**Product:** mecanum-wheeled rover kit with a lift arm and gripper

**Who it is for**
- Schools that buy robotics kits from our catalogue. Pupils of 12 and up build the rover, program it and play out "planet exploration" tasks, then rebuild its parts into other machines.

**What it must do**
- Drive in any direction without turning first, at 0.3 m/s or more on a level, dry classroom floor.
- Pick up a 100 g sample up to 80 mm wide from the floor it drives on, and raise it by 150 mm.
- Show the jaws on camera, and measure the distance to a wall ahead.
- Run for a 45-minute lesson on one charge.

**Limits**
- Built size: at most 500 mm long, 310 mm wide and 320 mm high.
- Mass with battery: at most 1.8 kg.
- A pupil's hand pushing the jaws up or down with 20 N breaks nothing.
- One switch stops every drive.
- Assembly with small hand tools.

**Must fit**
- Our battery pack: 7.4 V, 2,000 mAh, 130 x 36 x 16 mm, 110 g, XT60 plug. It comes out without tools.
- Raspberry Pi Zero 2 W: 65 x 30 mm, holes 58 x 23 mm.
- Our other construction parts: M4 screws, 8 mm grid, holes 16 mm apart.

**Volume and supply**
- 1,000 kits a year.
- We have a general workshop for metal, wood and plastics, with printers and a small electronics bench. Regular suppliers cast, mould, stamp, extrude, machine, cut, bend, weld and coat, and we buy motors, fasteners and electronics from stock.

---

**A light rover with a long nose**

The hardest requirement is the sample held out in front. The jaws' middle ends up 161 mm ahead of the lift axis, which lies 86 mm ahead of the front axle. A 100 g sample therefore pulls at 247 mm. I budget 1.4 kg for the empty rover and estimate its centre of mass at 40 mm behind the front axle. Loaded, that becomes (1.4 × 40 − 0.1 × 247) / 1.5 = 21 mm, about 81 mm above the floor. The rear wheels lift at 9.81 × 21 / 81 = 2.5 m/s², so the controller ramps the wheels at 1.5 m/s².

This speaks against a powered wrist. Another 60 g servo about 100 mm out on the arm would leave only 13 mm of that margin. The arm gets one lift axis, and the sample tilts with it.

**A frame that can become something else**

A folded sheet tray would be stiff and quick to build, but it makes only this rover. I choose beams in extruded 6063, in two sections: 8 x 8 mm and 16 x 8 mm. Each has 3.3 mm ports along it, the tapping size for M4, so a sawn end can be tapped for a screw. Saw and drill then make eleven different pieces from two profiles.

Two 192 mm rails, two end beams and three cross beams form a frame of 208 x 120 mm. Two cross beams stand either side of the front axle, which carries most of the load. Where a pair of screws ends in a tight place, a slice of the larger beam, tapped through both ports, replaces two nuts and needs no spanner.

**Four wheels and what turns them**

Nine rollers sit at 45 degrees in each 80 mm wheel. A 34 mm tread rolls over about 38 degrees of each 40 degree step; where one roller hands over to the next, the wheel drops by only about 0.01 mm.

A year needs 36,000 rollers and 8,000 hub halves, so these are moulded: a polypropylene core with a soft tread over it, and ABS hubs. The pin pockets open along the mould's pull. Both halves of a wheel are alike, so two hub moulds cover left-hand and right-hand wheels.

At the brief's limit of 1.8 kg plus the sample, accelerating takes 1.9 × 1.5 = 2.9 N. I allow a tenth of the weight, 1.9 N, for rolling losses. That is 4.8 × 0.040 / 4 = 0.048 N m a wheel. A 90:1 TT gear motor is rated at 0.06 N m and stalls at 0.15. At 120:1 the same motor would be rated at 0.08 N m, but it would run at 0.38 m/s, and on a diagonal, where only two wheels drive, at 0.38 / √2 = 0.27 m/s. At 48:1 it would be faster but rated at only 0.032 N m. At 120 rpm the wheel runs at 0.50 m/s. With a sample held out the front wheels do most of the work, so the rover then starts more gently.

A front wheel carries about 8 N, 24 mm outside the gearbox and 42 mm from its inner face. The shaft runs directly in the plastic case, whose outer edge sees about 8 × 42.4 / 18.8 = 18 N. That bearing is likely to wear early, so an outer bearing, not in the model yet, must be added before release. Each motor hangs on a bent 2 mm aluminium bracket bolted to the top of the rail.

**Lifting 100 g at arm's length**

The sample asks 0.1 × 9.81 × 0.161 = 0.16 N m, and the gripper about 0.16 more. A micro servo stalls near 0.2 N m, so it loses. A standard-size double-shaft servo gives 0.6 N m rated and 1.5 stalled. Its output is fixed to one leg of a U-shaped fork and a flanged ball bearing carries the other side; the case swings with the arm.

A hand can turn this servo back at about 3 N m, an estimate to be tested. That is 19 N at the jaws, so the servo gives way before the wrist bracket does. Bending 2.5 mm sheet makes the fork, cradle and wrist. The fork's bolts sit close to its legs, and the most loaded one sees about 280 N, little for an M4.

**Jaws that stay parallel**

Two simple swinging jaws would meet an 80 mm sample as a V and push it out. A parallelogram on each side keeps the pads parallel from 0 to 90 mm apart. A 17-tooth pinion on the servo drives one toothed crank directly and the other through an equal idler, so the jaws move as mirror images.

At the servo's rated 0.4 N m and before friction, each jaw presses with at least 0.4 × 28/17 / 2 / 0.042 = 7.8 N. A 100 g sample needs about 1 N a side at a friction of 0.5. Plates are laser-cut 6061, and the reamed bores of palm and fingers run on brass bushes; the two small gears are hobbed in 7075. A pin in a window of each crank is the opening stop.

With lower blocks as short as the upper ones, the jaws would end 26 mm above the floor and pass over low samples. The lower blocks are therefore 29 mm high, 23 mm more than the upper ones, and the pads follow them down. The jaw screws end in threads in these blocks, so no nuts stand out below.

Open gears could draw in a finger: at the servo's stall the teeth push with 1.1 / 0.0106, about 100 N. A cover printed in ABS closes them off from above, from behind and, over the middle 32 mm, in front. The highest screw head under it stands 6.3 mm above the palm and those of the cranks 5.6 mm, so 7 mm of room clears them all. Its sides and front corners stay open for the cranks.

The servo hangs under the palm. Above it, its top would stand about 114 mm up with the arm level, while the camera's line to the jaws passes there at 101 to 110 mm. The price is floor clearance: at 10 degrees below level the servo is under 2 mm from the floor, and the lift must stop.

**Battery, boards and leads**

The 130 mm pack doesn't fit across the 104 mm between the rails, and laid lengthwise it would cover the middle holes of the cross beams under it. It stands on the right rail between foam-lined beams, one of which slides off after a turn of a thumb screw. This raises the weight and shifts it to the right.

The power board, with an 8 A fuse and the main switch, sits on the tower behind the pack. The driver board lies on top at 204 mm, the computer stands at the rear, and two masts carry the camera and the range sensor. The fuse, the sensor's chip, the motor drivers, their controller and the regulators aren't drawn yet. Plugs are keyed. Motor leads are tied to the motors, so a pull doesn't reach the solder tags. The gripper's lead runs along the frame and hangs in a loop under the arm.

**Building and repairing it**

The frame goes first, then posts, shelf, fork, motors, upper ties and boards. The battery stand follows, because it covers the power board's screws. Wheels, lift and gripper are built separately and added. The gripper's plates are stacked from one side, with their screws standing in a nest. The gear cover follows once the gripper is on the arm, because it hides the palm's screws. The battery's plug is the last to go in. One screw releases a wheel.

**Against the brief**

- Any direction: to be tested empty and loaded. Loaded, the rear wheels carry under a fifth of the weight, so the rover would yaw when driven sideways. A gyro on the driver board holds the heading through the wheel speeds. Each axle then pushes in proportion to the weight on it, so at a loaded start of 0.1 m/s² front and rear wheels alike need a friction of (0.1 + 0.1 / 9.81) × √2 = 0.16 along their rollers. A soft tread on a dry floor should give that; whether the rear wheels grip enough is to be tested loaded.
- Speed 0.3 m/s: 0.50 m/s straight ahead or sideways by motor speed; to be tested on the floor. On a diagonal only two wheels drive, which gives 0.50 / √2 = 0.35 m/s. The gearboxes are rated at 0.06 N m; with the sample held out, the front one of the two wheels may do all the work and takes 1.9 × 0.040 / √2 = 0.054 just to keep rolling. If 120 rpm is the no-load speed, as usually listed, that slows it to 0.35 × (1 − 0.054 / 0.15) = 0.22 m/s: missed, and a stronger motor is needed. With a sample in the jaws the controller therefore speeds up at only 0.1 m/s², which takes (1.9 + 0.19) × 0.040 / √2 = 0.059 N m, only 2% under the rating on a guessed rolling loss; to be tested. Empty, at 1.8 kg, a diagonal start at 1.5 m/s² would take (2.7 + 1.8) × 0.040 / √2 / 2 = 0.064 N m a wheel even if both shared it evenly, so every diagonal start is held to 0.1 m/s² too.
- 100 g and 80 mm: met by torque and by the 90 mm opening.
- From the floor: met for samples from about 12 mm high, since the jaws end 26 − 23 × cos 10° = 3 mm above the floor. Missed for flatter ones: either the jaws must reach lower, or the schools must accept a plinth, which is still to be asked. The added twist that the deep jaws put on the fingers is to be tested.
- Raise 150 mm: met, 172 to 187 mm at the jaws depending on how far they are open, but the sample tilts by up to 90 degrees.
- Camera and range: the view is to be tested. The range sensor is more than 250 mm up, so it finds walls, not low obstacles.
- 45 minutes: up to 2.4 A in steady driving, a third more than with 120:1 gearboxes, gives 50 minutes from 2 Ah, but 40 if a fifth stays in the pack to spare it. The mean must then stay under 2.1 A; to be tested.
- Size: met, about 441 mm long with the arm level, 277 mm wide over the lead loops and 280 mm high, against 500, 310 and 320.
- Mass 1.8 kg: the pieces add up to nearer 1.6 kg than my 1.4 kg budget; met on paper, to be weighed.
- 20 N on the jaws: the wrist bracket bears it, at 20 × 108.5 / (17.6 × 2.5² / 6) = 118 MPa by its palm screws against about 190 at yield. The fork, cradle, palm, cranks, links and fingers have yet to be worked out; the servo's gears and case screws are to be tested.
- One switch: met; it cuts the battery lead.
- Hand tools: met, with the stop pins pressed in before packing, but for the bearing: it goes into the fork after the lift, and pressing it in by hand is to be tested.
- Battery without tools and computer: met, with a thumb screw and 58 x 23 mm holes. M4 grid: missed by the fork's holes in the end beams, 18 mm from the middle, which must move onto it; the other beam holes keep to it.
- Volume: 1,000 printed covers are 20 a week; the suppliers' capacity for the rest is to be confirmed.

Other weak spots remain. The arm may sink without power because it has no brake, and the wheels have no encoders. A balance spring for the arm must be worked out. The gear cover leaves slots 7 mm high at its sides and front corners, partly filled by the cranks. The meshing teeth lie about 20 mm in from the sides but only 10 mm from the front, and with the jaws open some of the cranks' teeth stand out ahead of the cover and run in under it as the jaws close. Whether a small finger can reach the mesh or be pinched at the cover's edge is to be tested. Before that, the cover must be extended over those teeth and its front slots narrowed.

design.py (build123d, millimetres) builds the pieces and their assembly, and ends with product, the parts list, where each made piece names the folder of its shop programs. Its other words: bodies: what moves as one, the first standing still; joins: how the copies of a body hold; joints: a tree, each at 0 in the pose drawn; stops: copies that meet at the end of a range; loops: pins that close a linkage; couples: gears, screws, belts and cables; rolls: how it runs on the floor; cables: drawn only; order: each copy with the way it comes from, and how far; show: about six seconds of the product at work; along: threaded on before the wire is fixed; carries: the load of its use; yearly: how many are made in a year; spec: the ratings, loads, sizes and flows of such a product; drives: what moves each axis; tools: tool points with their payload. Part 1 of 3:

FILE: design.py
"""Mecanum rover of a classroom kit, with a lift arm and a parallel gripper. It drives toward -y; its right side is -x."""

import math
from collections import defaultdict, namedtuple
from functools import cache

from build123d import *


# ---- Beam system and sheet
GRID, PITCH = 8, 16
BEAM_HOLE, BEAM_EDGE = 4.2, 0.5
PORT_D, END_THREAD, END_DEPTH = 3.3, 4, 10  # screw ports along each beam, tapped M4 at the ends
M3_HOLE, M25_HOLE, M2_HOLE = 3.2, 2.7, 2.2
BEAM_HOLLOW = (2.2, 5.6, 0.6)  # between the ports of a two-row beam
SHEET, ARM_SHEET, PLATE, CORNER, CHAMFER = 2, 2.5, 3, 2, 0.3
SCREW_ENDS = 16  # no cross hole lies nearer to a tapped end
TWIN_NUT_L = 8

# ---- Frame
FRAME_Z, FRAME_W, RAIL_L = 60, 120, 192
RAIL_X = (FRAME_W - GRID) / 2
FRAME_TOP, FRAME_BOTTOM = FRAME_Z + GRID, FRAME_Z - GRID
ROWS = (FRAME_Z - GRID / 2, FRAME_Z + GRID / 2)
FRONT = -RAIL_L / 2 - GRID
CROSS_Y = (-80, -48, 16)

# ---- Wheel drives
AXLE_Y, WHEEL_R, MOTOR_X, WHEEL_X = 68, 40, 82, 115
TT_W, TT_T, TT_NOSE, TT_SHOULDER, TT_NECK, TT_CAN, TT_END = 22.4, 18.8, 11.2, 25.8, 36, 46.5, 51
TT_BOLT_UP, TT_BOLT_SPAN, TT_NUB_UP = 20.5, 17.5, 11  # mounting face of the TT gear motor
TT_SHAFT_D, TT_FLATS, TT_SHAFT_L, TT_FLAT_L = 5.4, 3.7, 37, 8  # double-D shaft of the TT gear motor
TT_CAN_D, TT_CAN_FLATS, TT_NECK_FLATS, TT_STRAP = 20, 15.2, 16.8, 0.9
TT_TAGS = (TT_CAN + 2, 0, -TT_T / 2 - 0.6)
BRACKET_W, BRACKET_BELOW, BRACKET_CORNER, BRACKET_SHAFT_HOLE, BRACKET_NUB_HOLE = 26, 9, 4, 8, 4.5
BRACKET_TOP = FRAME_TOP + SHEET
BRACKET_UP = BRACKET_TOP - WHEEL_R
BRACKET_BOLT = MOTOR_X - TT_T / 2 - RAIL_X
BRACKET_REACH = BRACKET_BOLT + 3.8

# ---- Mecanum wheel
ROLLERS, ROLLER_ANGLE, ROLLER_R = 9, 45, 7.5
ROLLER_CIRCLE = WHEEL_R - ROLLER_R
TREAD_L, TREAD_END_R = 34, 5.5
CORE_L, CORE_FLANGE_D, CORE_END_D = 36.6, 10.2, 9
CORE_D, CORE_BORE = 8, 2.25
PIN_D, PIN_L, PIN_END_PLAY = 2, 43, 0.5
PIN_GRIP = 0.08  # a pocket pinches its pin, so that the rollers stand in one hub half until the other is on
HUB_HALF_W, HUB_RIM_Z, HUB_WALL = 19, 16.9, 1.6
DRUM_R, FLANGE_R, LOBE_R, LOBE_FOOT, LOBE_INNER = 23.5, 31, 38.8, 9.5, 29
LOBE_ANGLES = (-2, 15, 29)  # of the valley, the lobe's tip and its back
LOBE_FACE = CORE_L / 2 + 0.2
HUB_SCREW_R, HUB_SCREW_ANGLE, HUB_SEAT, HUB_BOSS_H = 14, 30, 3.2, 7  # three screws from each side
HEX_AF, COUPLING_D, COUPLING_FLANGE_D, WHEEL_SCREW_HOLE = 6, 9, 13, 2.5
SHAFT_GRIP, HEX_GRIP = 0.08, 0.06  # both are push fits: no lash works on the wheel screw
SHAFT_TIP = MOTOR_X + TT_SHAFT_L / 2 - WHEEL_X
CAP_R, CAP_TOP, CAP_FLOOR, SPOKES = 23, 20.5, 3.6, 10
CAP_RIM, CAP_LIP, CAP_LOW, CAP_HIGH = CAP_R - 3.4, HUB_HALF_W + 0.1, CAP_TOP - 8, CAP_TOP - 4.5
DRAFT = 1.2

# ---- Tower
POST_X, POST_Y, POST_L = RAIL_X - GRID, (48, 80), 132
POST_TOP = FRAME_BOTTOM + POST_L
TIE_ROWS, SIDE_TIE_Z = (160, 168), 168
TIE_Y = POST_Y[1] + GRID
MAST_X, MAST_L = (0, 32), 96
MAST_FOOT = TIE_ROWS[0] - GRID / 2
MAST_FRONT, MAST_TOP_HOLE = POST_Y[1] - GRID / 2, MAST_FOOT + MAST_L - GRID / 2
STANDOFF_L, STANDOFF_THREAD, STUD_L, PCB, POWER_PCB = 20, 10, 6, 1.6, 2

# ---- Battery and its stand
BATTERY = (16, 36, 130)
BATTERY_X, BATTERY_Y = -61, 15
BATTERY_PAD, BATTERY_LINER, LINER_FITTED = (14, 24, 1), (8, 80, 1.5), 1  # foam under the pack, and on the three beams that clamp it, squeezed by a third
SHELF_TOP = FRAME_TOP + PLATE
SHELF_BOLT_Y = (-24, 40)
KEEPER_X, KEEPER_Y, KEEPER_L = BATTERY_X - BATTERY[0] / 2 - LINER_FITTED - GRID / 2, 8, 80
BACK_Y, KEEPER_SLIDE = 24, 1.5  # the outer keeper presses between the post and the inner keeper, and slides to suit the pack
STOP, STOP_Z = (24, 10, 8), 144  # nylon block behind the pack
THUMB_HEAD = (14, 5)
GUARD_L, GUARD_HOLE_Z, GUARD_BOLT_Z = 96, 80, (96, 144)

# ---- Boards: outlines, holes and the places of their sockets, about each board's own origin
DRIVER_OUTLINE = [(-54, -36), (42, -36), (54, -24), (54, 22), (38, 22), (38, 11), (26, 11), (26, 22), (6, 22), (6, 11), (-6, 11), (-6, 22), (-54, 22)]
DRIVER_HOLES = [(sx * POST_X, sy * (POST_Y[1] - POST_Y[0]) / 2) for sx in (-1, 1) for sy in (-1, 1)]
SOCKET_ROW, MOTOR_SOCKET_X, SERVO_LINK_X = -32, (0, 8.5, 17, 25.5), -30  # the camera looks down through the gap in the row
XT30_AT, LINK_HEADER_AT, SENSOR_LINK_AT = (-42, -28.5), (-26, -12), (35.5, -21)
GYRO, GYRO_AT = (3, 2.5, 0.8), (12, -12)
POWER_OUTLINE, POWER_HOLES = [(-55, -5), (5.5, -5), (5.5, 39), (-55, 39)], [(0, 0), (0, 2 * PITCH)]
POWER_Z, XT60_AT, SWITCH_AT, OUTLET_AT = 96, (-38.5, 7), (-29.5, 31), (-41.5, 24.5)
SERVO_COLUMN, SERVO_FEED_Y, SERVO_SOCKET_Y = -50.6, 17, {"lift": 2.2, "grip": 31.8}
SENSOR_OUTLINE = [(-30, 3), (-14, 3), (-14, -5), (13, -5), (13, 3), (18, 3), (18, 21), (-30, 21)]
SENSOR_HOLES, SENSOR_X, SENSOR_Z, SENSOR_SOCKET_AT = [(-GRID, 0), (GRID, 0)], 26, 259, (-22, 10)
BOARD_CORNER, BOARD_HOLE = 1.5, 4.3
COMPUTER, COMPUTER_HOLES, COMPUTER_GAP, COMPUTER_THREAD = (65, 30, 1.4), (58, 23), 6, 5  # Raspberry Pi Zero hole pattern
COMPUTER_Z = sum(TIE_ROWS) / 2
COMPUTER_PLATE, COMPUTER_WINDOW = (76, 32), (20, 22)
CAMERA_Z, CAMERA_GAP, CAMERA_TOP, CAMERA_SOCKET_X = 216, 4, 27, -15
LENS_AT, LENS_H = (-15, 16), 7  # high on its board, to see the jaws over the driver board's edge
WASHER_M4 = 0.8

# ---- Plugs and leads
XH_PITCH, XH_DEPTH, XH_H, XH_TOP = 2.5, 5.75, 7, 9  # JST XH
XT = {60: (15.6, 8.2, 4, 16.4, 31), 30: (10.2, 5.2, 4, 13.2, 23)}  # XT60 and XT30: width, height, the socket's start and mouth from its pads, the plug's end
XT_LEGS, SWITCH_LEGS = {60: (7.2, 2.7), 30: (5, 1.9)}, (7, 1.9)  # pitch and hole
VH_PITCH, VH_HOLE, VH, VH_FACE, VH_TOP = 3.96, 1.7, (7.9, 8.4), 3, 13  # JST VH: width and height, the header's face from its pads, the plug's length
IDC_TOP, IDC_SLOT = 14, 12
GPIO_PITCH, GPIO_COLUMNS, GPIO_PIN, GPIO_FACE, GPIO_PLUG = 2.54, 20, 0.64, 5.3, (55.4, 6.1, 13)  # 40-pin header of the Raspberry Pi, midway between two mounting holes
GPIO_KEY = 17  # this pin is left out and its way in the plug is blanked, so the plug fits one way only
LINK_WAYS = 10
LINK_X = (LINK_WAYS / 2 - GPIO_COLUMNS) * GPIO_PITCH / 2  # the ribbon is crimped on pins 1 to 10
PLUG_GRIP = 0.04  # sprung contacts and latches hold plugs and flat cables; they are drawn as this much overlap
WIRE = 1.2
TIE_W, TIE_T, TIE_LIFT, RAIL_TIE_Y, END_TIE_X, MOTOR_TIE_UP = 2.5, 1, WIRE + 0.2, -40, -36, 42  # cable ties
FLAT_T, LINK_FLAT_W, FLAT_GRIP = 0.5, 12.7, 3
CAMERA_FLAT_W, CAMERA_TAIL_W = 16, 11.5  # 15 ways at 1.0 in the camera, 22 ways at 0.5 in the Raspberry Pi Zero

# ---- Arm: x is to the robot's right, y runs from the lift axis to the fingertips, z is square to the palm
LIFT_Z, TILT, LIFT_DOWN, LIFT_UP = ROWS[1], 20, -10, 80
FORK_W, FORK_H, FORK_REACH, FORK_LEG_HOLES = 57, 24, 50, (14, 30)
FORK_BOLT_X = 18  # close to the legs, which hand on the lift torque
FORK_BOLTS = [(side * FORK_BOLT_X, z - LIFT_Z) for side in (-1, 1) for z in ROWS]
LIFT_Y = FRONT - FORK_REACH
BEARING_D, BEARING_W, BEARING_FLANGE, BEARING_SEAT = 8, 4, 0.9, 7.99  # F693 flanged ball bearing in an N7 seat; its flange and the screw keep it there
HORN_D, HORN_T, HORN_CIRCLE, SPLINE_D, SPLINE_ROOT, SPLINE_TEETH = 20, 3, 14, 5.9, 5.4, 25  # standard 25T servo spline and horn
HORN_FACE, BEARING_FACE = FORK_W / 2 - ARM_SHEET, FORK_W / 2 + BEARING_FLANGE
SERVO_W, LIFT_SERVO_T, LIFT_SERVO_Y, LIFT_SEAMS = 20, 41, (-10, 30), (-12.5, 10.5)
CHEEK_Y, CHEEK_TOP, CHEEK_HOLES = (11.5, 33), 10, [(y, z) for y in (16.5, 26.5) for z in (-3, 3)]
CRADLE_FLOOR = -SERVO_W / 2 - 1.5 - ARM_SHEET
WRIST_Y, WRIST_Z, WRIST_R = 41.5, 6, 12
WRIST_HOLES = [(-6.5, 7.5), (6.5, 7.5), (0, 13.5)]
WRIST_FOOT, PALM_BOLTS = 59.5, [(-4.5, 52.5), (4.5, 52.5)]

# ---- Gripper
MODULE, PINION_TEETH, CRANK_TEETH, BACKLASH, PRESSURE_ANGLE = 1.25, 17, 28, 0.12, 20
PINION_X, PINION_Y, MESH_ANGLE = MODULE * PINION_TEETH / 2, 67, 25.5
MESH = MODULE * (PINION_TEETH + CRANK_TEETH) / 2
CRANK_X, CRANK_Y = PINION_X + MESH * math.cos(math.radians(MESH_ANGLE)), PINION_Y + MESH * math.sin(math.radians(MESH_ANGLE))
LINK_L, LINK_W, LINK_SPAN, LEAN, OPEN_FURTHER = 42, 9, 16, 3, 18
KNUCKLE_X, KNUCKLE_Y = CRANK_X + LINK_L * math.sin(math.radians(LEAN)), CRANK_Y + LINK_L * math.cos(math.radians(LEAN))
SECTOR = (146, 243)  # the crank's teeth lie between these angles; its arm points to 90
CRANK_TIP, CRANK_WEB = MODULE * (CRANK_TEETH / 2 + 1), 15.5  # radii of its teeth and of the web behind them
STOP_PIN, STOP_R, STOP_ANGLE, STOP_WINDOW = (3, 6), 10, 185, 3.6  # a pin of the palm runs in a window of each crank, and is the opening stop
STOP_SEAT = 2.98  # press fit for the pin
CRANK_PHASE = {"right": 0, "left": 0.5}  # of a pitch: the right crank faces a tooth, the left one a gap
BORE, BUSH_D, BUSH_L, BOSS_R = 5, 4.95, 3.4, 5  # pivot bushes
PIVOT_HOLE = 3.1  # close on the screw, where it sets the distance between two gears
GEAR_W, PINION_HUB_D, PINION_FOOT, PINION_HOLE = 3.2, 8.9, -6, 9
IDLER_Z, PINION_Z = PLATE / 2 + 0.1, PLATE / 2 + 0.5
PINION_HUB_L, SPLINE_L, SPLINE_PILOT, SPLINE_PILOT_L = PINION_Z - PINION_FOOT, 4.3, 5.3, 6
GRIP_SERVO_L, EAR_Z, EAR_T, EAR_SPAN = 40.5, -16.5, 2.5, (49, 10)  # ears of a standard-size servo
GRIP_SERVO_Z, GRIP_GROMMET = (-49.5, -8), -46
SERVO_STANDOFF_L, WASHER_M3 = -EAR_Z - PLATE / 2, 0.5
EAR_HOLES = [(sx * EAR_SPAN[0] / 2, PINION_Y + sy * EAR_SPAN[1] / 2) for sx in (-1, 1) for sy in (-1, 1)]
COUNTERSINK = 6.72  # ISO 10642 M3
JAW, JAW_Y, JAW_SCREW_SPAN, PAD_T, PAD_CORNER, PAD_INSET = (8, 28, 6), 40, 18, 2, 1, 6  # the jaw's middle and the pad's face are measured from the inner knuckle
JAW_X = JAW[0] / 2 + PAD_T - PAD_INSET
JAW_DROP, JAW_THREAD = 23, (3, 13)  # the lower blocks reach this much further down, to low samples, and are tapped for the jaw's screws
PAD_H = PLATE + 2 * JAW[2] + JAW_DROP
COVER_H, COVER_T, COVER_X, COVER_LIP = 8.5, 1.5, 44, 16  # the gear cover clears all screw heads; its front lip ends short of the cranks' teeth
COVER_BOLTS = [(-17, 53), (17, 53)]
CLOSE = LEAN + math.degrees(math.asin((CRANK_X - PAD_INSET) / LINK_L))
GRIP_RATIO = CRANK_TEETH / PINION_TEETH

BELOW, ABOVE = (Align.CENTER, Align.CENTER, Align.MAX), (Align.CENTER, Align.CENTER, Align.MIN)
X, Y, Z = Vector(1, 0, 0), Vector(0, 1, 0), Vector(0, 0, 1)


# ======================================================================== Sketches


def polar(r, degrees):
    return r * math.cos(math.radians(degrees)), r * math.sin(math.radians(degrees))


def outline(points, radius=0, plane=Plane.XY):
    with BuildSketch(plane) as sketch:
        with BuildLine():
            Polyline(*points, close=True)
        make_face()
        if radius:
            fillet(sketch.vertices(), radius)
    return sketch.sketch


def flatted(d, flats, plane=Plane.XY):
    with BuildSketch(plane) as sketch:
        Circle(d / 2)
        Rectangle(d, flats, mode=Mode.INTERSECT)
    return sketch.sketch


def bent_section(outside, inside, plane, thickness):
    """The edge of a bent sheet, between the corners of its two faces; the inside radius is one thickness."""
    with BuildSketch(plane) as sketch:
        with BuildLine():
            FilletPolyline(*outside, radius=2 * thickness)
            FilletPolyline(*inside, radius=thickness)
            Line(outside[0], inside[0])
            Line(outside[-1], inside[-1])
        make_face()
    return sketch.sketch


def spline_points():
    return [polar((SPLINE_ROOT if k % 2 else SPLINE_D) / 2, k * 180 / SPLINE_TEETH) for k in range(2 * SPLINE_TEETH)]


def flank(teeth):
    """Three points of the involute beside the gap that lies on +x, from the base circle to past the tips."""
    pitch_r, pressure = MODULE * teeth / 2, math.radians(PRESSURE_ANGLE)
    base_r, involute = pitch_r * math.cos(pressure), lambda a: math.tan(a) - a
    half = (math.pi * MODULE / 2 + BACKLASH) / (2 * pitch_r) - involute(pressure)
    return [polar(r, math.degrees(half + involute(math.acos(base_r / r)))) for r in (base_r, pitch_r, pitch_r + 1.2 * MODULE)]


def tooth_gap(teeth, milled=False):
    """One gap: a hob leaves a flat root, an end mill a round one."""
    points = flank(teeth)
    mirrored = [(x, -y) for x, y in points]
    (foot_x, foot_y), root = points[0], MODULE * (teeth / 2 - 1.25)
    with BuildSketch() as sketch:
        with BuildLine():
            ThreePointArc(*points)
            ThreePointArc(*mirrored)
            Line(points[-1], mirrored[-1])
            if milled:
                ThreePointArc(points[0], (foot_x - foot_y, 0), mirrored[0])
            else:
                Polyline(points[0], (root, foot_y * root / foot_x), (root, -foot_y * root / foot_x), mirrored[0])
        make_face()
    return sketch.sketch


def pinion_outline():
    """A tooth points along +x."""
    gap = tooth_gap(PINION_TEETH)
    with BuildSketch() as sketch:
        Circle(PINION_X + MODULE)
        with PolarLocations(0, PINION_TEETH, start_angle=180):
            add(gap, mode=Mode.SUBTRACT)
    return sketch.sketch


# ======================================================================== Beams

# Along x from 0. "face": stations of the holes along z, one for each row; "edge": of those along y; "ends": the tapped ones.
Beam = namedtuple("Beam", "length rows face edge ends")


def stations(first, last, start=0):
    return [s - start for s in range(first, last + 1, PITCH)]


def about_middle(length, *offsets):
    return sorted({length / 2 + way * o for o in offsets for way in (-1, 1)})


POST_FOOT_HOLES = [z - FRAME_BOTTOM for z in ROWS]
BEAMS = {
    "rail": Beam(RAIL_L, 2, about_middle(RAIL_L, 0, 16, 32, 48, 80), about_middle(RAIL_L, 8, 24, 40, 56, AXLE_Y - GRID / 2, AXLE_Y + GRID / 2), (0, 1)),
    "end_beam": Beam(FRAME_W, 2, about_middle(FRAME_W, 8, FORK_BOLT_X, 40, RAIL_X), about_middle(FRAME_W, 0, 32, 48), ()),
    "cross_beam": Beam(FRAME_W - 2 * GRID, 1, stations(20, 84), stations(28, 76), (0, 1)),
    "tower_post": Beam(POST_L, 1, stations(80, 160, FRAME_BOTTOM), POST_FOOT_HOLES + stations(88, 168, FRAME_BOTTOM), (1,)),
    "battery_post": Beam(SHELF_TOP + KEEPER_L - FRAME_BOTTOM, 1, stations(80, 144, FRAME_BOTTOM), POST_FOOT_HOLES + stations(88, 136, FRAME_BOTTOM), ()),
    "side_tie": Beam(POST_Y[1] - POST_Y[0] + GRID, 1, stations(4, 36), stations(12, 28), ()),
    "rear_tie": Beam(2 * POST_X + GRID, 2, stations(4, 100), stations(12, 92), ()),
    "mast": Beam(MAST_L, 1, [GRID / 2] + stations(12, 92), stations(20, 84), ()),
    "battery_guard": Beam(GUARD_L, 2, stations(GUARD_HOLE_Z, 160, SHELF_TOP), stations(88, 152, SHELF_TOP), ()),
    "battery_keeper": Beam(KEEPER_L, 1, stations(SCREW_ENDS, 64), [], (0,)),
    "twin_nut": Beam(TWIN_NUT_L, 2, [], [], (0,)),
}


def row_offsets(beam):
    return [(k - (beam.rows - 1) / 2) * GRID for k in range(beam.rows)]


def beam_section(beam):
    ports = [(y, 0) for y in row_offsets(beam)]
    with BuildSketch() as sketch:
        RectangleRounded(beam.rows * GRID, GRID, BEAM_EDGE)
        with Locations(ports):
            Circle(PORT_D / 2, mode=Mode.SUBTRACT)
        if beam.rows == 2:
            RectangleRounded(*BEAM_HOLLOW, mode=Mode.SUBTRACT)
    return sketch.sketch


def beam_part(beam):
    rows, section = row_offsets(beam), beam_section(beam)
    with BuildPart() as part:
        with BuildSketch(Plane.YZ):
            add(section)
        extrude(amount=beam.length)
        if beam.face:
            with Locations([(x, y, 0) for x in beam.face for y in rows]):
                Cylinder(BEAM_HOLE / 2, 2 * GRID, mode=Mode.SUBTRACT)
        if beam.edge:
            with Locations([(x, 0, 0) for x in beam.edge]):
                Cylinder(BEAM_HOLE / 2, 3 * GRID, rotation=(90, 0, 0), mode=Mode.SUBTRACT)
        for end in beam.ends:
            with Locations([(end * beam.length, y, 0) for y in rows]):
                Cylinder(END_THREAD / 2, 2 * END_DEPTH, rotation=(0, 90, 0), mode=Mode.SUBTRACT)
    return part.part


@cache
def make_rail():
    return beam_part(BEAMS["rail"])


@cache
def make_end_beam():
    return beam_part(BEAMS["end_beam"])


@cache
def make_cross_beam():
    return beam_part(BEAMS["cross_beam"])


@cache
def make_tower_post():
    return beam_part(BEAMS["tower_post"])


@cache
def make_battery_post():
    return beam_part(BEAMS["battery_post"])


@cache
def make_side_tie():
    return beam_part(BEAMS["side_tie"])


@cache
def make_rear_tie():
    return beam_part(BEAMS["rear_tie"])


@cache
def make_mast():
    return beam_part(BEAMS["mast"])


@cache
def make_battery_guard():
    return beam_part(BEAMS["battery_guard"])


@cache
def make_battery_keeper():
    return beam_part(BEAMS["battery_keeper"])


@cache
def make_twin_nut():
    """A slice of the two-row beam with both ports tapped: it takes a pair of screws, and needs no spanner"""
    return beam_part(BEAMS["twin_nut"])


# ======================================================================== Plates and brackets of frame and tower


@cache
def make_motor_bracket():
    """The gearbox lies on z = 0 with its shaft on the origin; x is up, and the flange lies on the rail."""
    section = bent_section([(-BRACKET_BELOW, 0), (BRACKET_UP, 0), (BRACKET_UP, BRACKET_REACH)], [(-BRACKET_BELOW, SHEET), (BRACKET_UP - SHEET, SHEET), (BRACKET_UP - SHEET, BRACKET_REACH)], Plane.XZ, SHEET)
    with BuildPart() as part:
        extrude(section, BRACKET_W / 2, both=True)
        fillet(part.edges().filter_by(Axis.Z).group_by(Axis.X)[0], BRACKET_CORNER)
        fillet(part.edges().filter_by(Axis.X).group_by(Axis.Z)[-1], CORNER)
        with BuildSketch():
            Circle(BRACKET_SHAFT_HOLE / 2)
            with Locations((TT_NUB_UP, 0)):
                Circle(BRACKET_NUB_HOLE / 2)
            with Locations((TT_BOLT_UP, -TT_BOLT_SPAN / 2), (TT_BOLT_UP, TT_BOLT_SPAN / 2)):
                Circle(M3_HOLE / 2)
        extrude(amount=SHEET, mode=Mode.SUBTRACT)
        with BuildSketch(Plane.YZ.offset(BRACKET_UP)):
            with Locations((-GRID / 2, BRACKET_BOLT), (GRID / 2, BRACKET_BOLT)):
                Circle(BEAM_HOLE / 2)
        extrude(amount=-SHEET, mode=Mode.SUBTRACT)
    return part.part


@cache
def make_battery_shelf():
    """Lies on the right rail, with x = 0 over its middle, and carries the pack and both keepers"""
    keeper, back, edge, (front, rear) = KEEPER_X + RAIL_X, RAIL_X - POST_X, 5.5, SHELF_BOLT_Y
    shape = outline([(3.7, front - edge), (3.7, BACK_Y - edge), (back + edge, BACK_Y - edge), (back + edge, BACK_Y + edge), (3.7, BACK_Y + 12), (3.7, rear + edge), (-edge, rear + edge),
                     (-13, BACK_Y + 4), (keeper - edge, KEEPER_Y + 8), (keeper - edge, KEEPER_Y - 8), (-10, -10), (-edge, front - edge)], CORNER)
    with BuildPart() as part:
        extrude(shape, PLATE, dir=Z)
        with BuildSketch():  # open to the edge: one turn of the thumb screw lets the keeper slide off
            with Locations((keeper + KEEPER_SLIDE - edge, KEEPER_Y)):
                SlotCenterToCenter(2 * edge, BEAM_HOLE)
        extrude(amount=PLATE, mode=Mode.SUBTRACT)
        with Locations((0, front), (0, rear), (back, BACK_Y)):
            Hole(BEAM_HOLE / 2)
    return part.part


@cache
def make_battery_stop():
    """Reaches out from the tower post behind the pack; z is its screw"""
    length, thick, high = STOP
    with BuildPart() as part:
        with Locations(((GRID - length) / 2, 0)):
            Box(length, high, thick, align=ABOVE)
        fillet(part.edges().filter_by(Axis.X), BEAM_EDGE)
        Hole(BEAM_HOLE / 2)
    return part.part


def soft_pad(length, width, thickness):
    with BuildPart() as part:
        with BuildSketch():
            RectangleRounded(length, width, PAD_CORNER)
        extrude(amount=thickness)
    return part.part


@cache
def make_battery_pad():
    return soft_pad(*BATTERY_PAD)


@cache
def make_battery_liner():
    return soft_pad(*BATTERY_LINER)


@cache
def make_computer_plate():
    """Adapts the computer's holes to the beam grid"""
    with BuildPart() as part:
        with BuildSketch():
            RectangleRounded(*COMPUTER_PLATE, 3)
            with GridLocations(2 * PITCH - 2, 1, 2, 1):
                RectangleRounded(*COMPUTER_WINDOW, 3, mode=Mode.SUBTRACT)
        extrude(amount=SHEET)
        with GridLocations(*COMPUTER_HOLES, 2, 2):
            Hole(M25_HOLE / 2)
        with Locations([(-x, z - COMPUTER_Z) for x in MAST_X for z in TIE_ROWS]):
            Hole(BEAM_HOLE / 2)
    return part.part


@cache
def make_sensor_plate():
    """Bridges the tops of the masts, with its origin on the right one's hole."""
    up, span = SENSOR_Z - MAST_TOP_HOLE, MAST_X[1] - MAST_X[0]
    shape = outline([(-5, -5), (span + 7, -5), (span + 7, up + 4), (SENSOR_X - 13, up + 4), (SENSOR_X - 13, 5), (-5, 5)], CORNER)
    with BuildPart() as part:
        extrude(shape, SHEET, dir=Z)
        with Locations((0, 0), (span / 2, 0), (span, 0)):
            Hole(BEAM_HOLE / 2)
        with Locations([(SENSOR_X + x, up + y) for x, y in SENSOR_HOLES]):
            Hole(M3_HOLE / 2)
    return part.part


# ======================================================================== Mecanum wheel: z is the axle, z = 0 its middle


def roller_plane(hand):
    """The middle of the roller on +x, with z along its pin. hand: 1 for a right-hand helix."""
    across, along = polar(1, ROLLER_ANGLE)
    return Plane((ROLLER_CIRCLE, 0, 0), x_dir=X, z_dir=(0, hand * across, along))


def lobe_outline(count):
    """The side of the hub with all its lobes, or the footprint of the first one."""
    pitch = 360 / ROLLERS
    with BuildSketch(Plane.XY.offset(HUB_RIM_Z)) as sketch:
        with BuildLine():
            for k in range(count):
                valley, tip, back = (polar(r, a + k * pitch) for r, a in zip((FLANGE_R, LOBE_R, LOBE_R), LOBE_ANGLES))
                following = polar(FLANGE_R, LOBE_ANGLES[0] + (k + 1) * pitch)
                Line(valley, tip)
                RadiusArc(tip, back, -LOBE_R)
                Line(back, following)
            if count < ROLLERS:
                Polyline(following, (DRUM_R - 2, 0), valley)
        make_face()
        fillet(sketch.vertices().filter_by(lambda v: count == ROLLERS or math.hypot(v.X, v.Y) > FLANGE_R + 1), 2.5)
    return sketch.sketch


def lobe():
    """The block that holds one end of a pin, in a pocket that opens toward the wheel's middle."""
    pin, lean = roller_plane(1), math.tan(math.radians(DRAFT))
    seat, end, deep = (PIN_D - PIN_GRIP) / 2, (PIN_L + PIN_END_PLAY) / 2, HUB_RIM_Z - LOBE_FOOT
    tip, reach = pin.from_local_coords((0, 0, end)), pin.from_local_coords((0, seat, end))
    footprint = lobe_outline(1)
    inner = outline([(LOBE_INNER, HUB_RIM_Z), (LOBE_INNER + deep * lean, LOBE_FOOT), (0, LOBE_FOOT), (0, HUB_RIM_Z)], plane=Plane.XZ)
    way_in = outline([(tip.Y, tip.Z), (reach.Y, reach.Z), (reach.Y + reach.Z * lean, 0), (0, 0)], plane=Plane.YZ.offset(ROLLER_CIRCLE))
    cheeks = outline([(ROLLER_CIRCLE + side * (seat + (tip.Z + 1 - z) * lean / 2), z) for side, z in ((-1, 0), (1, 0), (1, HUB_RIM_Z), (-1, HUB_RIM_Z))], plane=Plane.XZ)
    with BuildPart() as pocket:
        extrude(way_in, 2 * seat, both=True)
        extrude(cheeks, end, both=True, mode=Mode.INTERSECT)
    with BuildPart() as part:
        extrude(footprint, deep, dir=-Z, taper=DRAFT)
        split(bisect_by=pin.offset(LOBE_FACE), keep=Keep.TOP)
        extrude(inner, LOBE_R, both=True, mode=Mode.SUBTRACT)
        with Locations(pin):
            Cylinder(seat, end, align=ABOVE, mode=Mode.SUBTRACT)
        add(pocket.part, mode=Mode.SUBTRACT)
    return part.part


def hub_half(hand):
    """Two like halves make a hub: each has three screw seats, and three bosses whose spigots enter the other's seats."""
    lean = HUB_HALF_W * math.tan(math.radians(DRAFT))
    mouth = DRUM_R - HUB_WALL
    block, side = lobe(), lobe_outline(ROLLERS)
    drum = outline([(0, 0), (DRUM_R - lean, 0), (DRUM_R, HUB_HALF_W), (0, HUB_HALF_W)], plane=Plane.XZ)
    dish = outline([(0, HUB_WALL), (mouth - lean - 0.8, HUB_WALL), (mouth - lean, HUB_WALL + 0.8), (mouth, HUB_HALF_W), (0, HUB_HALF_W)], plane=Plane.XZ)
    with BuildPart() as part:
        extrude(side, HUB_HALF_W - HUB_RIM_Z, dir=Z)
        with BuildSketch(Plane.XZ):  # the side falls away toward the lobes
            with BuildLine():
                crown = TangentArc((CAP_R + 2, HUB_HALF_W), (WHEEL_R, HUB_RIM_Z + 1), tangent=(1, 0))
                Polyline(crown @ 1, (WHEEL_R, HUB_HALF_W + 1), (CAP_R + 2, HUB_HALF_W + 1), crown @ 0)
            make_face()
        revolve(axis=Axis.Z, mode=Mode.SUBTRACT)
        with PolarLocations(0, ROLLERS):
            add(block)
        revolve(drum, Axis.Z)
        revolve(dish, Axis.Z, mode=Mode.SUBTRACT)
        with PolarLocations(HUB_SCREW_R, 3, HUB_SCREW_ANGLE):
            Cone(2.6, 2.4, HUB_BOSS_H, align=ABOVE)
            Cone(2.1, 2.25, 1, align=BELOW)
            Cone(0.74, 0.96, 2 * HUB_BOSS_H, mode=Mode.SUBTRACT)
        with PolarLocations(HUB_SCREW_R, 3, -HUB_SCREW_ANGLE):
            Cylinder(3.6, HUB_SEAT, align=ABOVE)
            Cone(2.33, 2.15, 1.2, align=ABOVE, mode=Mode.SUBTRACT)
            Cylinder(WHEEL_SCREW_HOLE / 2, 3 * HUB_SEAT, mode=Mode.SUBTRACT)
        with BuildSketch():
            RegularPolygon((HEX_AF - HEX_GRIP) / 2, 6, major_radius=False)
        extrude(amount=HUB_WALL, mode=Mode.SUBTRACT)
        if hand < 0:
            mirror(about=Plane.XZ, mode=Mode.REPLACE)
    return part.part


@cache
def make_hub_half_rh():
    return hub_half(1)


@cache
def make_hub_half_lh():
    return hub_half(-1)


CORE_SEAT = [(CORE_FLANGE_D / 2, TREAD_L / 2), (CORE_D / 2, TREAD_L / 2 - 0.5), (CORE_D / 2, 0.5 - TREAD_L / 2), (CORE_FLANGE_D / 2, -TREAD_L / 2)]


@cache
def make_roller_core():
    """A spool that runs on the pin; its flanges key the tread, and taper to keep off the floor."""
    bore, rim, end = CORE_BORE / 2, CORE_FLANGE_D / 2, CORE_L / 2
    ends = [(bore, end - CHAMFER), (bore + CHAMFER, end), (CORE_END_D / 2, end), (rim, TREAD_L / 2 + CHAMFER)]
    profile = outline([*ends, *CORE_SEAT, *[(r, -z) for r, z in reversed(ends)]], plane=Plane.XZ)
    with BuildPart() as part:
        revolve(profile, Axis.Z)
    return part.part


@cache
def make_roller_tread():
    """The barrel whose slanted outline fills the wheel's circle."""
    with BuildPart() as part:
        with BuildSketch(Plane.XZ):
            with BuildLine():
                crown = ThreePointArc((TREAD_END_R, TREAD_L / 2), (ROLLER_R, 0), (TREAD_END_R, -TREAD_L / 2))
                Polyline(crown @ 0, *CORE_SEAT, crown @ 1)
            make_face()
        revolve(axis=Axis.Z)
    return part.part


@cache
def make_roller_pin():
    with BuildPart() as part:
        Cylinder(PIN_D / 2, PIN_L)
        chamfer(part.edges().filter_by(GeomType.CIRCLE), CHAMFER)
    return part.part


@cache
def make_wheel_coupling():
    """Takes the flats of the TT shaft and drives both hub halves by its hexagon"""
    mouth, flange = SHAFT_TIP - TT_FLAT_L, -2 * HUB_WALL
    body = outline([(0, mouth), (COUPLING_D / 2 - 0.2, mouth), (COUPLING_D / 2 + 0.2, flange), (COUPLING_FLANGE_D / 2, flange), (COUPLING_FLANGE_D / 2, -HUB_WALL), (0, -HUB_WALL)], plane=Plane.XZ)
    socket = flatted(TT_SHAFT_D - SHAFT_GRIP, TT_FLATS - SHAFT_GRIP, Plane.XY.offset(mouth))
    with BuildPart() as part:
        revolve(body, Axis.Z)
        with BuildSketch(Plane.XY.offset(-HUB_WALL)):
            RegularPolygon(HEX_AF / 2, 6, major_radius=False)
        extrude(amount=2 * HUB_WALL - 0.2)
        chamfer(part.edges().group_by(Axis.Z)[-1], 0.4)
        extrude(socket, TT_FLAT_L, mode=Mode.SUBTRACT)
        chamfer(part.faces().sort_by(Axis.Z)[0].inner_wires()[0].edges(), 0.4)
        with Locations((0, 0, SHAFT_TIP)):
            Cone(WHEEL_SCREW_HOLE / 2, WHEEL_SCREW_HOLE / 2 + 0.3, HUB_WALL - SHAFT_TIP, align=ABOVE, mode=Mode.SUBTRACT)
    return part.part


@cache
def make_hub_cap():
    """A spoked dish; the wheel screw in its well clamps it on the hub."""
    well, skirt, nave = 2.6, DRUM_R - HUB_WALL - 0.25, CAP_TOP - 3
    top = [(WHEEL_SCREW_HOLE / 2, CAP_FLOOR), (well - 0.25, CAP_FLOOR), (well + 0.05, nave), (4.4, nave), (4.9, CAP_LOW), (CAP_RIM - 0.4, CAP_HIGH), (CAP_RIM, CAP_TOP), (CAP_R - 0.6, CAP_TOP), (CAP_R, CAP_TOP - 0.6)]
    under = [(CAP_R, CAP_LIP), (skirt, CAP_LIP), (skirt - 0.3, CAP_HIGH - 1.2), (4.9, CAP_LOW - 1.5), (4.6, HUB_WALL), (WHEEL_SCREW_HOLE / 2, HUB_WALL)]
    profile = outline(top + under, plane=Plane.XZ)
    spoke_ends = ((3.8, 0.75, CAP_LOW - 0.8, nave - 0.3), (CAP_RIM + 0.6, 1, CAP_HIGH - 0.6, CAP_TOP - 0.4))
    sections = [outline([(-half, foot), (half, foot), (half - 0.25, crest), (0.25 - half, crest)], plane=Plane.YZ.offset(r)) for r, half, foot, crest in spoke_ends]
    with BuildPart() as spoke:
        loft(sections)
    with BuildPart() as part:
        revolve(profile, Axis.Z)
        with PolarLocations(0, SPOKES):
            add(spoke.part)
    return part.part


# ======================================================================== Arm


@cache
def make_arm_fork():
    """The long U bracket: its back lies on z = 0, and the lift axis runs along x."""
    half, tip = FORK_W / 2, FORK_REACH + FORK_H / 2
    section = bent_section([(-half, tip), (-half, 0), (half, 0), (half, tip)], [(-HORN_FACE, tip), (-HORN_FACE, ARM_SHEET), (HORN_FACE, ARM_SHEET), (HORN_FACE, tip)], Plane.XZ, ARM_SHEET)
    with BuildPart() as part:
        extrude(section, FORK_H / 2, both=True)
        with BuildSketch(Plane.YZ):
            with Locations((0, FORK_REACH / 2)):
                Rectangle(FORK_H, FORK_REACH)
            with Locations([(0, z) for z in FORK_LEG_HOLES]):
                Circle(M3_HOLE / 2, mode=Mode.SUBTRACT)
            with Locations((0, FORK_REACH)):
                Circle(FORK_H / 2)
                Circle(BEARING_SEAT / 2, mode=Mode.SUBTRACT)
                with PolarLocations(HORN_CIRCLE / 2, 4):
                    Circle(M3_HOLE / 2, mode=Mode.SUBTRACT)
        extrude(amount=half, both=True, mode=Mode.INTERSECT)
        with Locations(FORK_BOLTS):
            Hole(BEAM_HOLE / 2)
        with GridLocations(GRID, 1, 3, 1):
            Hole(M3_HOLE / 2)
    return part.part


def wrist_flange(foot_z, back_y, way):
    """A round flange bent up from a foot that runs to back_y. way: 1 if the foot lies ahead of the flange."""
    top, inside_y, inside_z = WRIST_Z + WRIST_R, WRIST_Y + way * ARM_SHEET, foot_z + ARM_SHEET
    section = bent_section([(back_y, foot_z), (WRIST_Y, foot_z), (WRIST_Y, top)], [(back_y, inside_z), (inside_y, inside_z), (inside_y, top)], Plane.YZ, ARM_SHEET)
    with BuildPart() as part:
        extrude(section, WRIST_R, both=True)
        with BuildSketch(Plane.XZ):
            with Locations((0, WRIST_Z)):
                Circle(WRIST_R)
                Rectangle(2 * WRIST_R, WRIST_Z - foot_z, align=(Align.CENTER, Align.MAX))
            with Locations(WRIST_HOLES):
                Circle(M3_HOLE / 2, mode=Mode.SUBTRACT)
        extrude(amount=-WRIST_FOOT, mode=Mode.INTERSECT)
    return part.part


@cache
def make_servo_cradle():
    """Holds the lift servo between two cheeks; its tongue ends in the wrist flange."""
    half, wide, inside = LIFT_SERVO_T / 2, LIFT_SERVO_T / 2 + ARM_SHEET, CRADLE_FLOOR + ARM_SHEET
    section = bent_section([(-wide, CHEEK_TOP), (-wide, CRADLE_FLOOR), (wide, CRADLE_FLOOR), (wide, CHEEK_TOP)],
                           [(-half, CHEEK_TOP), (-half, inside), (half, inside), (half, CHEEK_TOP)], Plane.XZ.offset(-CHEEK_Y[0]), ARM_SHEET)
    tongue = wrist_flange(CRADLE_FLOOR, CHEEK_Y[1], -1)
    with BuildPart() as part:
        extrude(section, CHEEK_Y[1] - CHEEK_Y[0], dir=Y)
        fillet(part.edges().filter_by(Axis.X).group_by(Axis.Z)[-1], CORNER)
        with BuildSketch(Plane.YZ):
            with Locations(CHEEK_HOLES):
                Circle(M2_HOLE / 2)
        extrude(amount=LIFT_SERVO_T, both=True, mode=Mode.SUBTRACT)
        add(tongue)
    return part.part


@cache
def make_wrist_bracket():
    """Joins the cradle's flange to the underside of the palm."""
    blank = wrist_flange(-PLATE / 2 - ARM_SHEET, WRIST_FOOT, 1)
    with BuildPart() as part:
        add(blank)
        fillet(part.edges().filter_by(Axis.Z).group_by(Axis.Y)[-1], CORNER)
        with Locations(PALM_BOLTS):
            Hole(M3_HOLE / 2)
    return part.part


PALM_PIVOTS = [(side * x, CRANK_Y) for side in (1, -1) for x in (CRANK_X, CRANK_X + LINK_SPAN)]
STOP_PINS = [(side * (CRANK_X + x), CRANK_Y + y) for side in (1, -1) for x, y in [polar(STOP_R, STOP_ANGLE)]]
FINGER_PIVOTS = [(0, 0), (LINK_SPAN, 0)]
JAW_HOLES = [(JAW_X, JAW_Y + way * JAW_SCREW_SPAN / 2) for way in (-1, 1)]


def palm_outline():
    wide, front = CRANK_X + LINK_SPAN + BOSS_R + 0.5, CRANK_Y + BOSS_R + 0.5
    half = [(WRIST_R + 1, WRIST_Y + 2 * ARM_SHEET + 0.5), (30, 56), (wide, CRANK_Y - BOSS_R), (wide, front), (26, front), (18, CRANK_Y - 1)]
    return outline(half + [(-x, y) for x, y in reversed(half)], 4)


@cache
def make_palm():
    """Carries the gripper servo, and locates the pinion, the idler, the four fixed pivots and the stop pins; its underside is z = 0."""
    shape = palm_outline()
    with BuildPart() as part:
        extrude(shape, PLATE, dir=Z)
        with Locations(PALM_PIVOTS):
            Hole(BORE / 2)
        with Locations(STOP_PINS):
            Hole(STOP_SEAT / 2)
        with Locations(COVER_BOLTS):
            Hole(M3_HOLE / 2)
        with Locations((-PINION_X, PINION_Y)):
            Hole(PINION_HOLE / 2)
        with Locations((PINION_X, PINION_Y)):
            Hole(PIVOT_HOLE / 2)
        with Locations([(x, y, PLATE) for x, y in EAR_HOLES + PALM_BOLTS]):
            CounterSinkHole(M3_HOLE / 2, COUNTERSINK / 2, counter_sink_angle=90)
    return part.part


def finger_outline():
    inner, outer, root, tip = JAW_X - JAW[0] / 2, JAW_X + JAW[0] / 2, JAW_Y - JAW[1] / 2, JAW_Y + JAW[1] / 2
    with BuildSketch() as sketch:
        with BuildLine():
            heel = CenterArc(FINGER_PIVOTS[1], BOSS_R, -90, 130)
            knuckle = CenterArc(FINGER_PIVOTS[0], BOSS_R, 180, 90)
            Line(knuckle @ 1, heel @ 0)
            Polyline(heel @ 1, (outer, root - 4), (outer, tip), (inner, tip), (inner, root - 4), knuckle @ 0)
        make_face()
        fillet(sketch.vertices().group_by(Axis.Y)[-1], 1)
    return sketch.sketch


@cache
def make_finger():
    """The right finger, about its inner knuckle; the left one is the same, turned over."""
    shape = finger_outline()
    with BuildPart() as part:
        extrude(shape, PLATE / 2, both=True)
        with Locations(FINGER_PIVOTS):
            Hole(BORE / 2)
        with Locations(JAW_HOLES):
            Hole(M3_HOLE / 2)
    return part.part


@cache
def make_link():
    with BuildPart() as part:
        with BuildSketch():
            with Locations((0, LINK_L / 2)):
                SlotCenterToCenter(LINK_L, LINK_W, rotation=90)
        extrude(amount=SHEET / 2, both=True)
        with Locations((0, 0), (0, LINK_L)):
            Hole(M3_HOLE / 2)
    return part.part


def crank_gaps(phase):
    """Angles of a crank's tooth gaps. The first and last are half gaps, which give the end teeth their outer flanks."""
    pitch = 360 / CRANK_TEETH
    mesh = 180 + MESH_ANGLE + LEAN + (MESH_ANGLE * PINION_TEETH / 360 + phase) * pitch
    return [a for k in range(-CRANK_TEETH, CRANK_TEETH) if SECTOR[0] - pitch < (a := mesh + k * pitch) < SECTOR[1] + pitch]


def stop_window():
    """One end meets the stop pin with the jaws wide open; the other stays clear, since the jaws close on each other."""
    pin = math.degrees(math.asin(STOP_PIN[0] / 2 / STOP_R))
    shut, wide = STOP_ANGLE + LEAN - CLOSE - pin - 3, STOP_ANGLE + LEAN + OPEN_FURTHER + pin
    with BuildSketch() as sketch:
        with BuildLine():
            inner, outer = (CenterArc((0, 0), STOP_R + side * STOP_WINDOW / 2, shut, wide - shut) for side in (-1, 1))
            Line(inner @ 0, outer @ 0)
            Line(inner @ 1, outer @ 1)
        make_face()
        fillet(sketch.vertices(), 1)
    return sketch.sketch


def crank_blank(phase):
    """An arm along y, and a sector that ends in the middle of a gap on each side."""
    first, *_, last = crank_gaps(phase)
    armpit, window = math.degrees(math.acos(-LINK_W / 2 / CRANK_WEB)), stop_window()
    with BuildSketch() as sketch:
        with BuildLine():
            web = CenterArc((0, 0), CRANK_WEB, armpit, first - armpit)
            rim = CenterArc((0, 0), CRANK_TIP, first, last - first)
            hub = CenterArc((0, 0), LINK_W / 2, -45, 45)
            eye = CenterArc((0, LINK_L), LINK_W / 2, 0, 180)
            Line(web @ 1, rim @ 0)
            Polyline(rim @ 1, polar(CRANK_WEB, last), hub @ 0)
            Line(hub @ 1, eye @ 0)
            Line(eye @ 1, web @ 0)
        make_face()
        fillet(sketch.vertices().sort_by_distance(web @ 0)[0], 3)
        add(window, mode=Mode.SUBTRACT)
    return sketch.sketch


def crank(phase):
    blank, gap = crank_blank(phase), tooth_gap(CRANK_TEETH, milled=True)
    with BuildPart() as part:
        with BuildSketch():
            add(blank)
            with Locations([Rot(0, 0, a) for a in crank_gaps(phase)]):
                add(gap, mode=Mode.SUBTRACT)
        extrude(amount=PLATE / 2, both=True)
        with Locations((0, 0), (0, LINK_L)):
            Hole(PIVOT_HOLE / 2)
    return part.part


@cache
def make_right_crank():
    return crank(CRANK_PHASE["right"])


@cache
def make_left_crank():
    return crank(CRANK_PHASE["left"])


@cache
def make_servo_pinion():
    """Its hub is piloted in the palm, and reaches through it onto the 25T servo spline."""
    teeth, spline = pinion_outline(), outline(spline_points(), plane=Plane.XY.offset(-PINION_HUB_L))
    floor, r = SPLINE_PILOT_L - PINION_HUB_L, SPLINE_PILOT / 2
    pilot = outline([(0, -PINION_HUB_L), (r, -PINION_HUB_L), (r, floor), (0, floor + r / math.tan(math.radians(59)))], plane=Plane.XZ)
    with BuildPart() as part:
        extrude(teeth, GEAR_W)
        Cylinder(PINION_HUB_D / 2, PINION_HUB_L, align=BELOW)
        chamfer(part.edges().group_by(Axis.Z)[0], CHAMFER)
        revolve(pilot, Axis.Z, mode=Mode.SUBTRACT)
        extrude(spline, SPLINE_L, dir=Z, mode=Mode.SUBTRACT)
        Hole(M3_HOLE / 2)
    return part.part


@cache
def make_idler_gear():
    teeth = pinion_outline()
    with BuildPart() as part:
        extrude(teeth, GEAR_W)
        Hole(BORE / 2)
    return part.part


@cache
def make_pivot_bush():
    """Clamped by the pivot screw; what runs on it is a little thinner than it is long."""
    with BuildPart() as part:
        Cylinder(BUSH_D / 2, BUSH_L)
        chamfer(part.edges().filter_by(GeomType.CIRCLE), CHAMFER)
        Hole(PIVOT_HOLE / 2)
    return part.part


@cache
def make_jaw_block():
    with BuildPart() as part:
        Box(*JAW)
        fillet(part.edges().filter_by(Axis.Y), BEAM_EDGE)
        with GridLocations(1, JAW_SCREW_SPAN, 1, 2):
            Hole(M3_HOLE / 2)
    return part.part


@cache
def make_jaw_pad():
    return soft_pad(JAW[1], PAD_H, PAD_T)


@cache
def make_lower_jaw_block():
    """Hangs under the finger, which lies on z = 0."""
    d, depth = JAW_THREAD
    with BuildPart() as part:
        Box(JAW[0], JAW[1], JAW[2] + JAW_DROP, align=ABOVE)
        fillet(part.edges().filter_by(Axis.Y), BEAM_EDGE)
        with GridLocations(1, JAW_SCREW_SPAN, 1, 2):
            Cylinder(d / 2, depth, align=ABOVE, mode=Mode.SUBTRACT)
    return part.part


@cache
def make_gear_cover():
    """Stands on the palm, at z = 0, over the gears; its sides and front corners are open, since the cranks swing there."""
    back, front = WRIST_Y + 2 * ARM_SHEET + 0.5, PINION_Y + PINION_X + MODULE + 0.8
    half = [(WRIST_R + 1, back), (30, 56), (COVER_X, 56), (COVER_X, front + COVER_T)]
    room = [(12.6, back + COVER_T), (29.6, 56 + COVER_T), (COVER_X + 2, 56 + COVER_T), (COVER_X + 2, front + 5), (COVER_LIP, front + 5), (COVER_LIP, front)]
    shape, hollow = (outline(side + [(-x, y) for x, y in reversed(side)], radius) for side, radius in ((half, CORNER), (room, 0)))
    with BuildPart() as part:
        extrude(shape, COVER_H, dir=Z)
        extrude(hollow, COVER_H - COVER_T, dir=Z, mode=Mode.SUBTRACT)
        with Locations(COVER_BOLTS):
            Cylinder(2.8, COVER_H, align=ABOVE)
            Hole(M3_HOLE / 2)
    return part.part


# ======================================================================== Circuit boards


def board(points, thickness, holes, d, *legs):
    """legs: (place, pitch in x, pitch in y, diameter) of the pairs of holes for heavy legs."""
    shape = outline(points, BOARD_CORNER)
    with BuildPart() as part:
        extrude(shape, thickness, dir=Z)
        with Locations(holes):
            Hole(d / 2)
        for (x, y), along_x, along_y, leg in legs:
            with Locations([(x + side * along_x / 2, y + side * along_y / 2) for side in (-1, 1)]):
                Hole(leg / 2)
    return part.part


@cache
def make_driver_board():
    return board(DRIVER_OUTLINE, PCB, DRIVER_HOLES, BOARD_HOLE, (XT30_AT, 0, *XT_LEGS[30]))


@cache
def make_power_board():
    return board(POWER_OUTLINE, POWER_PCB, POWER_HOLES, BOARD_HOLE, (XT60_AT, XT_LEGS[60][0], 0, XT_LEGS[60][1]), (SWITCH_AT, SWITCH_LEGS[0], 0, SWITCH_LEGS[1]), (OUTLET_AT, VH_PITCH, 0, VH_HOLE))


@cache
def make_sensor_board():
    return board(SENSOR_OUTLINE, PCB, SENSOR_HOLES, M3_HOLE)


# ======================================================================== Bought: TT gear motor (z is the shaft, x is up)


@cache
def make_gearbox():
    neck, seat = flatted(TT_W - 0.4, TT_NECK_FLATS, Plane.YZ.offset(TT_SHOULDER)), flatted(TT_CAN_D, TT_CAN_FLATS, Plane.YZ.offset(TT_SHOULDER))
    with BuildPart() as part:
        with Locations(((TT_SHOULDER - TT_NOSE) / 2, 0)):
            Box(TT_SHOULDER + TT_NOSE, TT_W, TT_T)
        fillet(part.edges().filter_by(Axis.Z).group_by(Axis.X)[0], 4.5)
        with BuildSketch():  # the seam between the two shells
            with Locations((-TT_NOSE, 0)):
                Rectangle(TT_SHOULDER + TT_NOSE, TT_W, align=(Align.MIN, Align.CENTER))
            with Locations((0.25 - TT_NOSE, 0)):
                RectangleRounded(TT_END, TT_W - 0.5, 4.25, align=(Align.MIN, Align.CENTER), mode=Mode.SUBTRACT)
        extrude(amount=0.15, both=True, mode=Mode.SUBTRACT)
        extrude(neck, TT_NECK - TT_SHOULDER)
        extrude(seat, TT_NECK - TT_SHOULDER, mode=Mode.SUBTRACT)
        with Locations((TT_SHOULDER + 4.5, 0)):  # hooks for the strap
            with Locations((0, 0, TT_NECK_FLATS / 2 + 0.4), (0, 0, -TT_NECK_FLATS / 2 - 0.4)):
                Box(2, 5, 1.2)
        with Locations((-TT_NOSE - 2, 0)):
            Box(6, 5, 2.6)
        with Locations((TT_NUB_UP, 0, -TT_T / 2)):
            Cylinder(2, 1.6, align=BELOW)
        with Locations((-TT_NOSE - 2.6, 0)):
            Hole(1.4)
        with Locations((TT_BOLT_UP, -TT_BOLT_SPAN / 2), (TT_BOLT_UP, TT_BOLT_SPAN / 2)):
            Hole(1.55)
        Hole(3.55)
        Cylinder(8.2, 3.4, mode=Mode.SUBTRACT)
    return part.part


@cache
def make_motor_can():
    shape = flatted(TT_CAN_D, TT_CAN_FLATS, Plane.YZ.offset(TT_SHOULDER))
    with BuildPart() as part:
        extrude(shape, TT_CAN - TT_SHOULDER)
    return part.part


@cache
def make_brush_cap():
    shape = flatted(TT_CAN_D, TT_CAN_FLATS, Plane.YZ.offset(TT_CAN))
    with BuildPart() as part:
        extrude(shape, TT_END - TT_CAN)
        chamfer(part.edges().group_by(Axis.X)[-1], 0.6)
        with BuildSketch(Plane.YZ.offset(TT_END)):
            Circle(4.5)
        extrude(amount=1.5)
        with Locations([Vector(TT_TAGS) + Y * way * 1.5 for way in (-1, 1)]):
            Box(0.4, 1.6, 3, align=ABOVE)
    return part.part

@cache
def make_motor_strap():
    foot, top, half, thick = TT_SHOULDER + 2, TT_END + 1.5, TT_NECK_FLATS / 2, TT_STRAP
    with BuildPart() as part:
        with BuildSketch(Plane.XZ):
            with BuildLine():
                FilletPolyline((foot, -half), (top, -half), (top, half), (foot, half), radius=2)
                FilletPolyline((foot, -half - thick), (top + thick, -half - thick), (top + thick, half + thick), (foot, half + thick), radius=2 + thick)
                Line((foot, -half), (foot, -half - thick))
                Line((foot, half), (foot, half + thick))
            make_face()
        extrude(amount=5.5, both=True)
        with Locations((foot + 1.5, 0)):
            Box(TT_END - foot - 2, 7, TT_T + 1, align=(Align.MIN, Align.CENTER, Align.CENTER), mode=Mode.SUBTRACT)
    return part.part


@cache
def make_motor_shaft():
    ends = flatted(TT_SHAFT_D, TT_FLATS)
    with BuildPart() as part:
        extrude(ends, TT_SHAFT_L / 2, both=True)
        Cylinder(3.5, TT_T + 1)
        Cylinder(8, 3.2)  # output gear
        with Locations((0, 0, TT_SHAFT_L / 2), (0, 0, -TT_SHAFT_L / 2)):
            Cylinder(0.85, 2 * TT_FLAT_L, mode=Mode.SUBTRACT)
    return part.part


# ======================================================================== Bought: servos (z is the output)


def lift_case(low, high):
    with BuildPart() as part:
        with BuildSketch(Plane.XY.offset(low)):
            with Locations((sum(LIFT_SERVO_Y) / 2, 0)):
                RectangleRounded(LIFT_SERVO_Y[1] - LIFT_SERVO_Y[0], SERVO_W, 1.5)
        extrude(amount=high - low)
    return part.part


@cache
def make_lift_servo():
    """The finned aluminium middle case."""
    block = lift_case(*LIFT_SEAMS)
    with BuildPart() as part:
        add(block)
        with Locations((sum(LIFT_SERVO_Y) / 2, 0, sum(LIFT_SEAMS) / 2)):
            with Locations([(0, side * SERVO_W / 2, z) for side in (-1, 1) for z in (-8, -5.5, 5.5, 8)]):
                Box(34, 1, 1, mode=Mode.SUBTRACT)
    return part.part


@cache
def make_lift_servo_top():
    face = LIFT_SERVO_T / 2
    block = lift_case(LIFT_SEAMS[1], face)
    with BuildPart() as part:
        add(block)
        chamfer(part.edges().group_by(Axis.Z)[-1], 1)
        with Locations((0, 0, face)):
            Cylinder(6.5, 1, align=ABOVE)
            Cylinder(3.53, 2 * (face - LIFT_SEAMS[1]), mode=Mode.SUBTRACT)
            with Locations(CHEEK_HOLES):
                Cylinder(1, 6, align=BELOW, mode=Mode.SUBTRACT)
        with Locations((0, 0, LIFT_SEAMS[1])):
            Cylinder(8.2, 4.1, align=ABOVE, mode=Mode.SUBTRACT)
    return part.part


@cache
def make_lift_servo_bottom():
    face = -LIFT_SERVO_T / 2
    block = lift_case(face, LIFT_SEAMS[0])
    with BuildPart() as part:
        add(block)
        chamfer(part.edges().group_by(Axis.Z)[0], 1)
        with Locations((0, 0, face)):
            Cylinder(4.5, 3.5, align=BELOW)
            Cylinder(2.3, BEARING_FACE - BEARING_W + face, align=BELOW)
            with Locations(CHEEK_HOLES):
                Cylinder(1, 6, align=ABOVE, mode=Mode.SUBTRACT)
        with Locations((0, 0, BEARING_W - BEARING_FACE)):
            Cylinder(1.5, 8, align=ABOVE, mode=Mode.SUBTRACT)
        with Locations((LIFT_SERVO_Y[0], 0, face + 5)):  # grommet of the lead
            Box(3, 6, 4)
    return part.part


def servo_output(gear, shoulder, tip):
    spline = outline(spline_points(), plane=Plane.XY.offset(shoulder))
    with BuildPart() as part:
        with Locations((0, 0, gear)):
            Cylinder(8, 4, align=ABOVE)
            Cylinder(3.5, shoulder - gear, align=ABOVE)
        extrude(spline, tip - shoulder, dir=Z)
        with Locations((0, 0, tip)):
            Cylinder(1.5, 7, align=BELOW, mode=Mode.SUBTRACT)
    return part.part


@cache
def make_lift_servo_output():
    return servo_output(LIFT_SEAMS[1] + 0.05, HORN_FACE - 4, HORN_FACE - 1)


@cache
def make_servo_horn():
    """Its face is z = 0."""
    spline = outline(spline_points(), plane=Plane.XY.offset(-1))
    with BuildPart() as part:
        Cylinder(HORN_D / 2, HORN_T, align=BELOW)
        Cylinder(4.5, 4, align=BELOW)
        extrude(spline, 3, dir=-Z, mode=Mode.SUBTRACT)
        Hole(M3_HOLE / 2)
        with PolarLocations(HORN_CIRCLE / 2, 4):
            Hole(1.5)
    return part.part
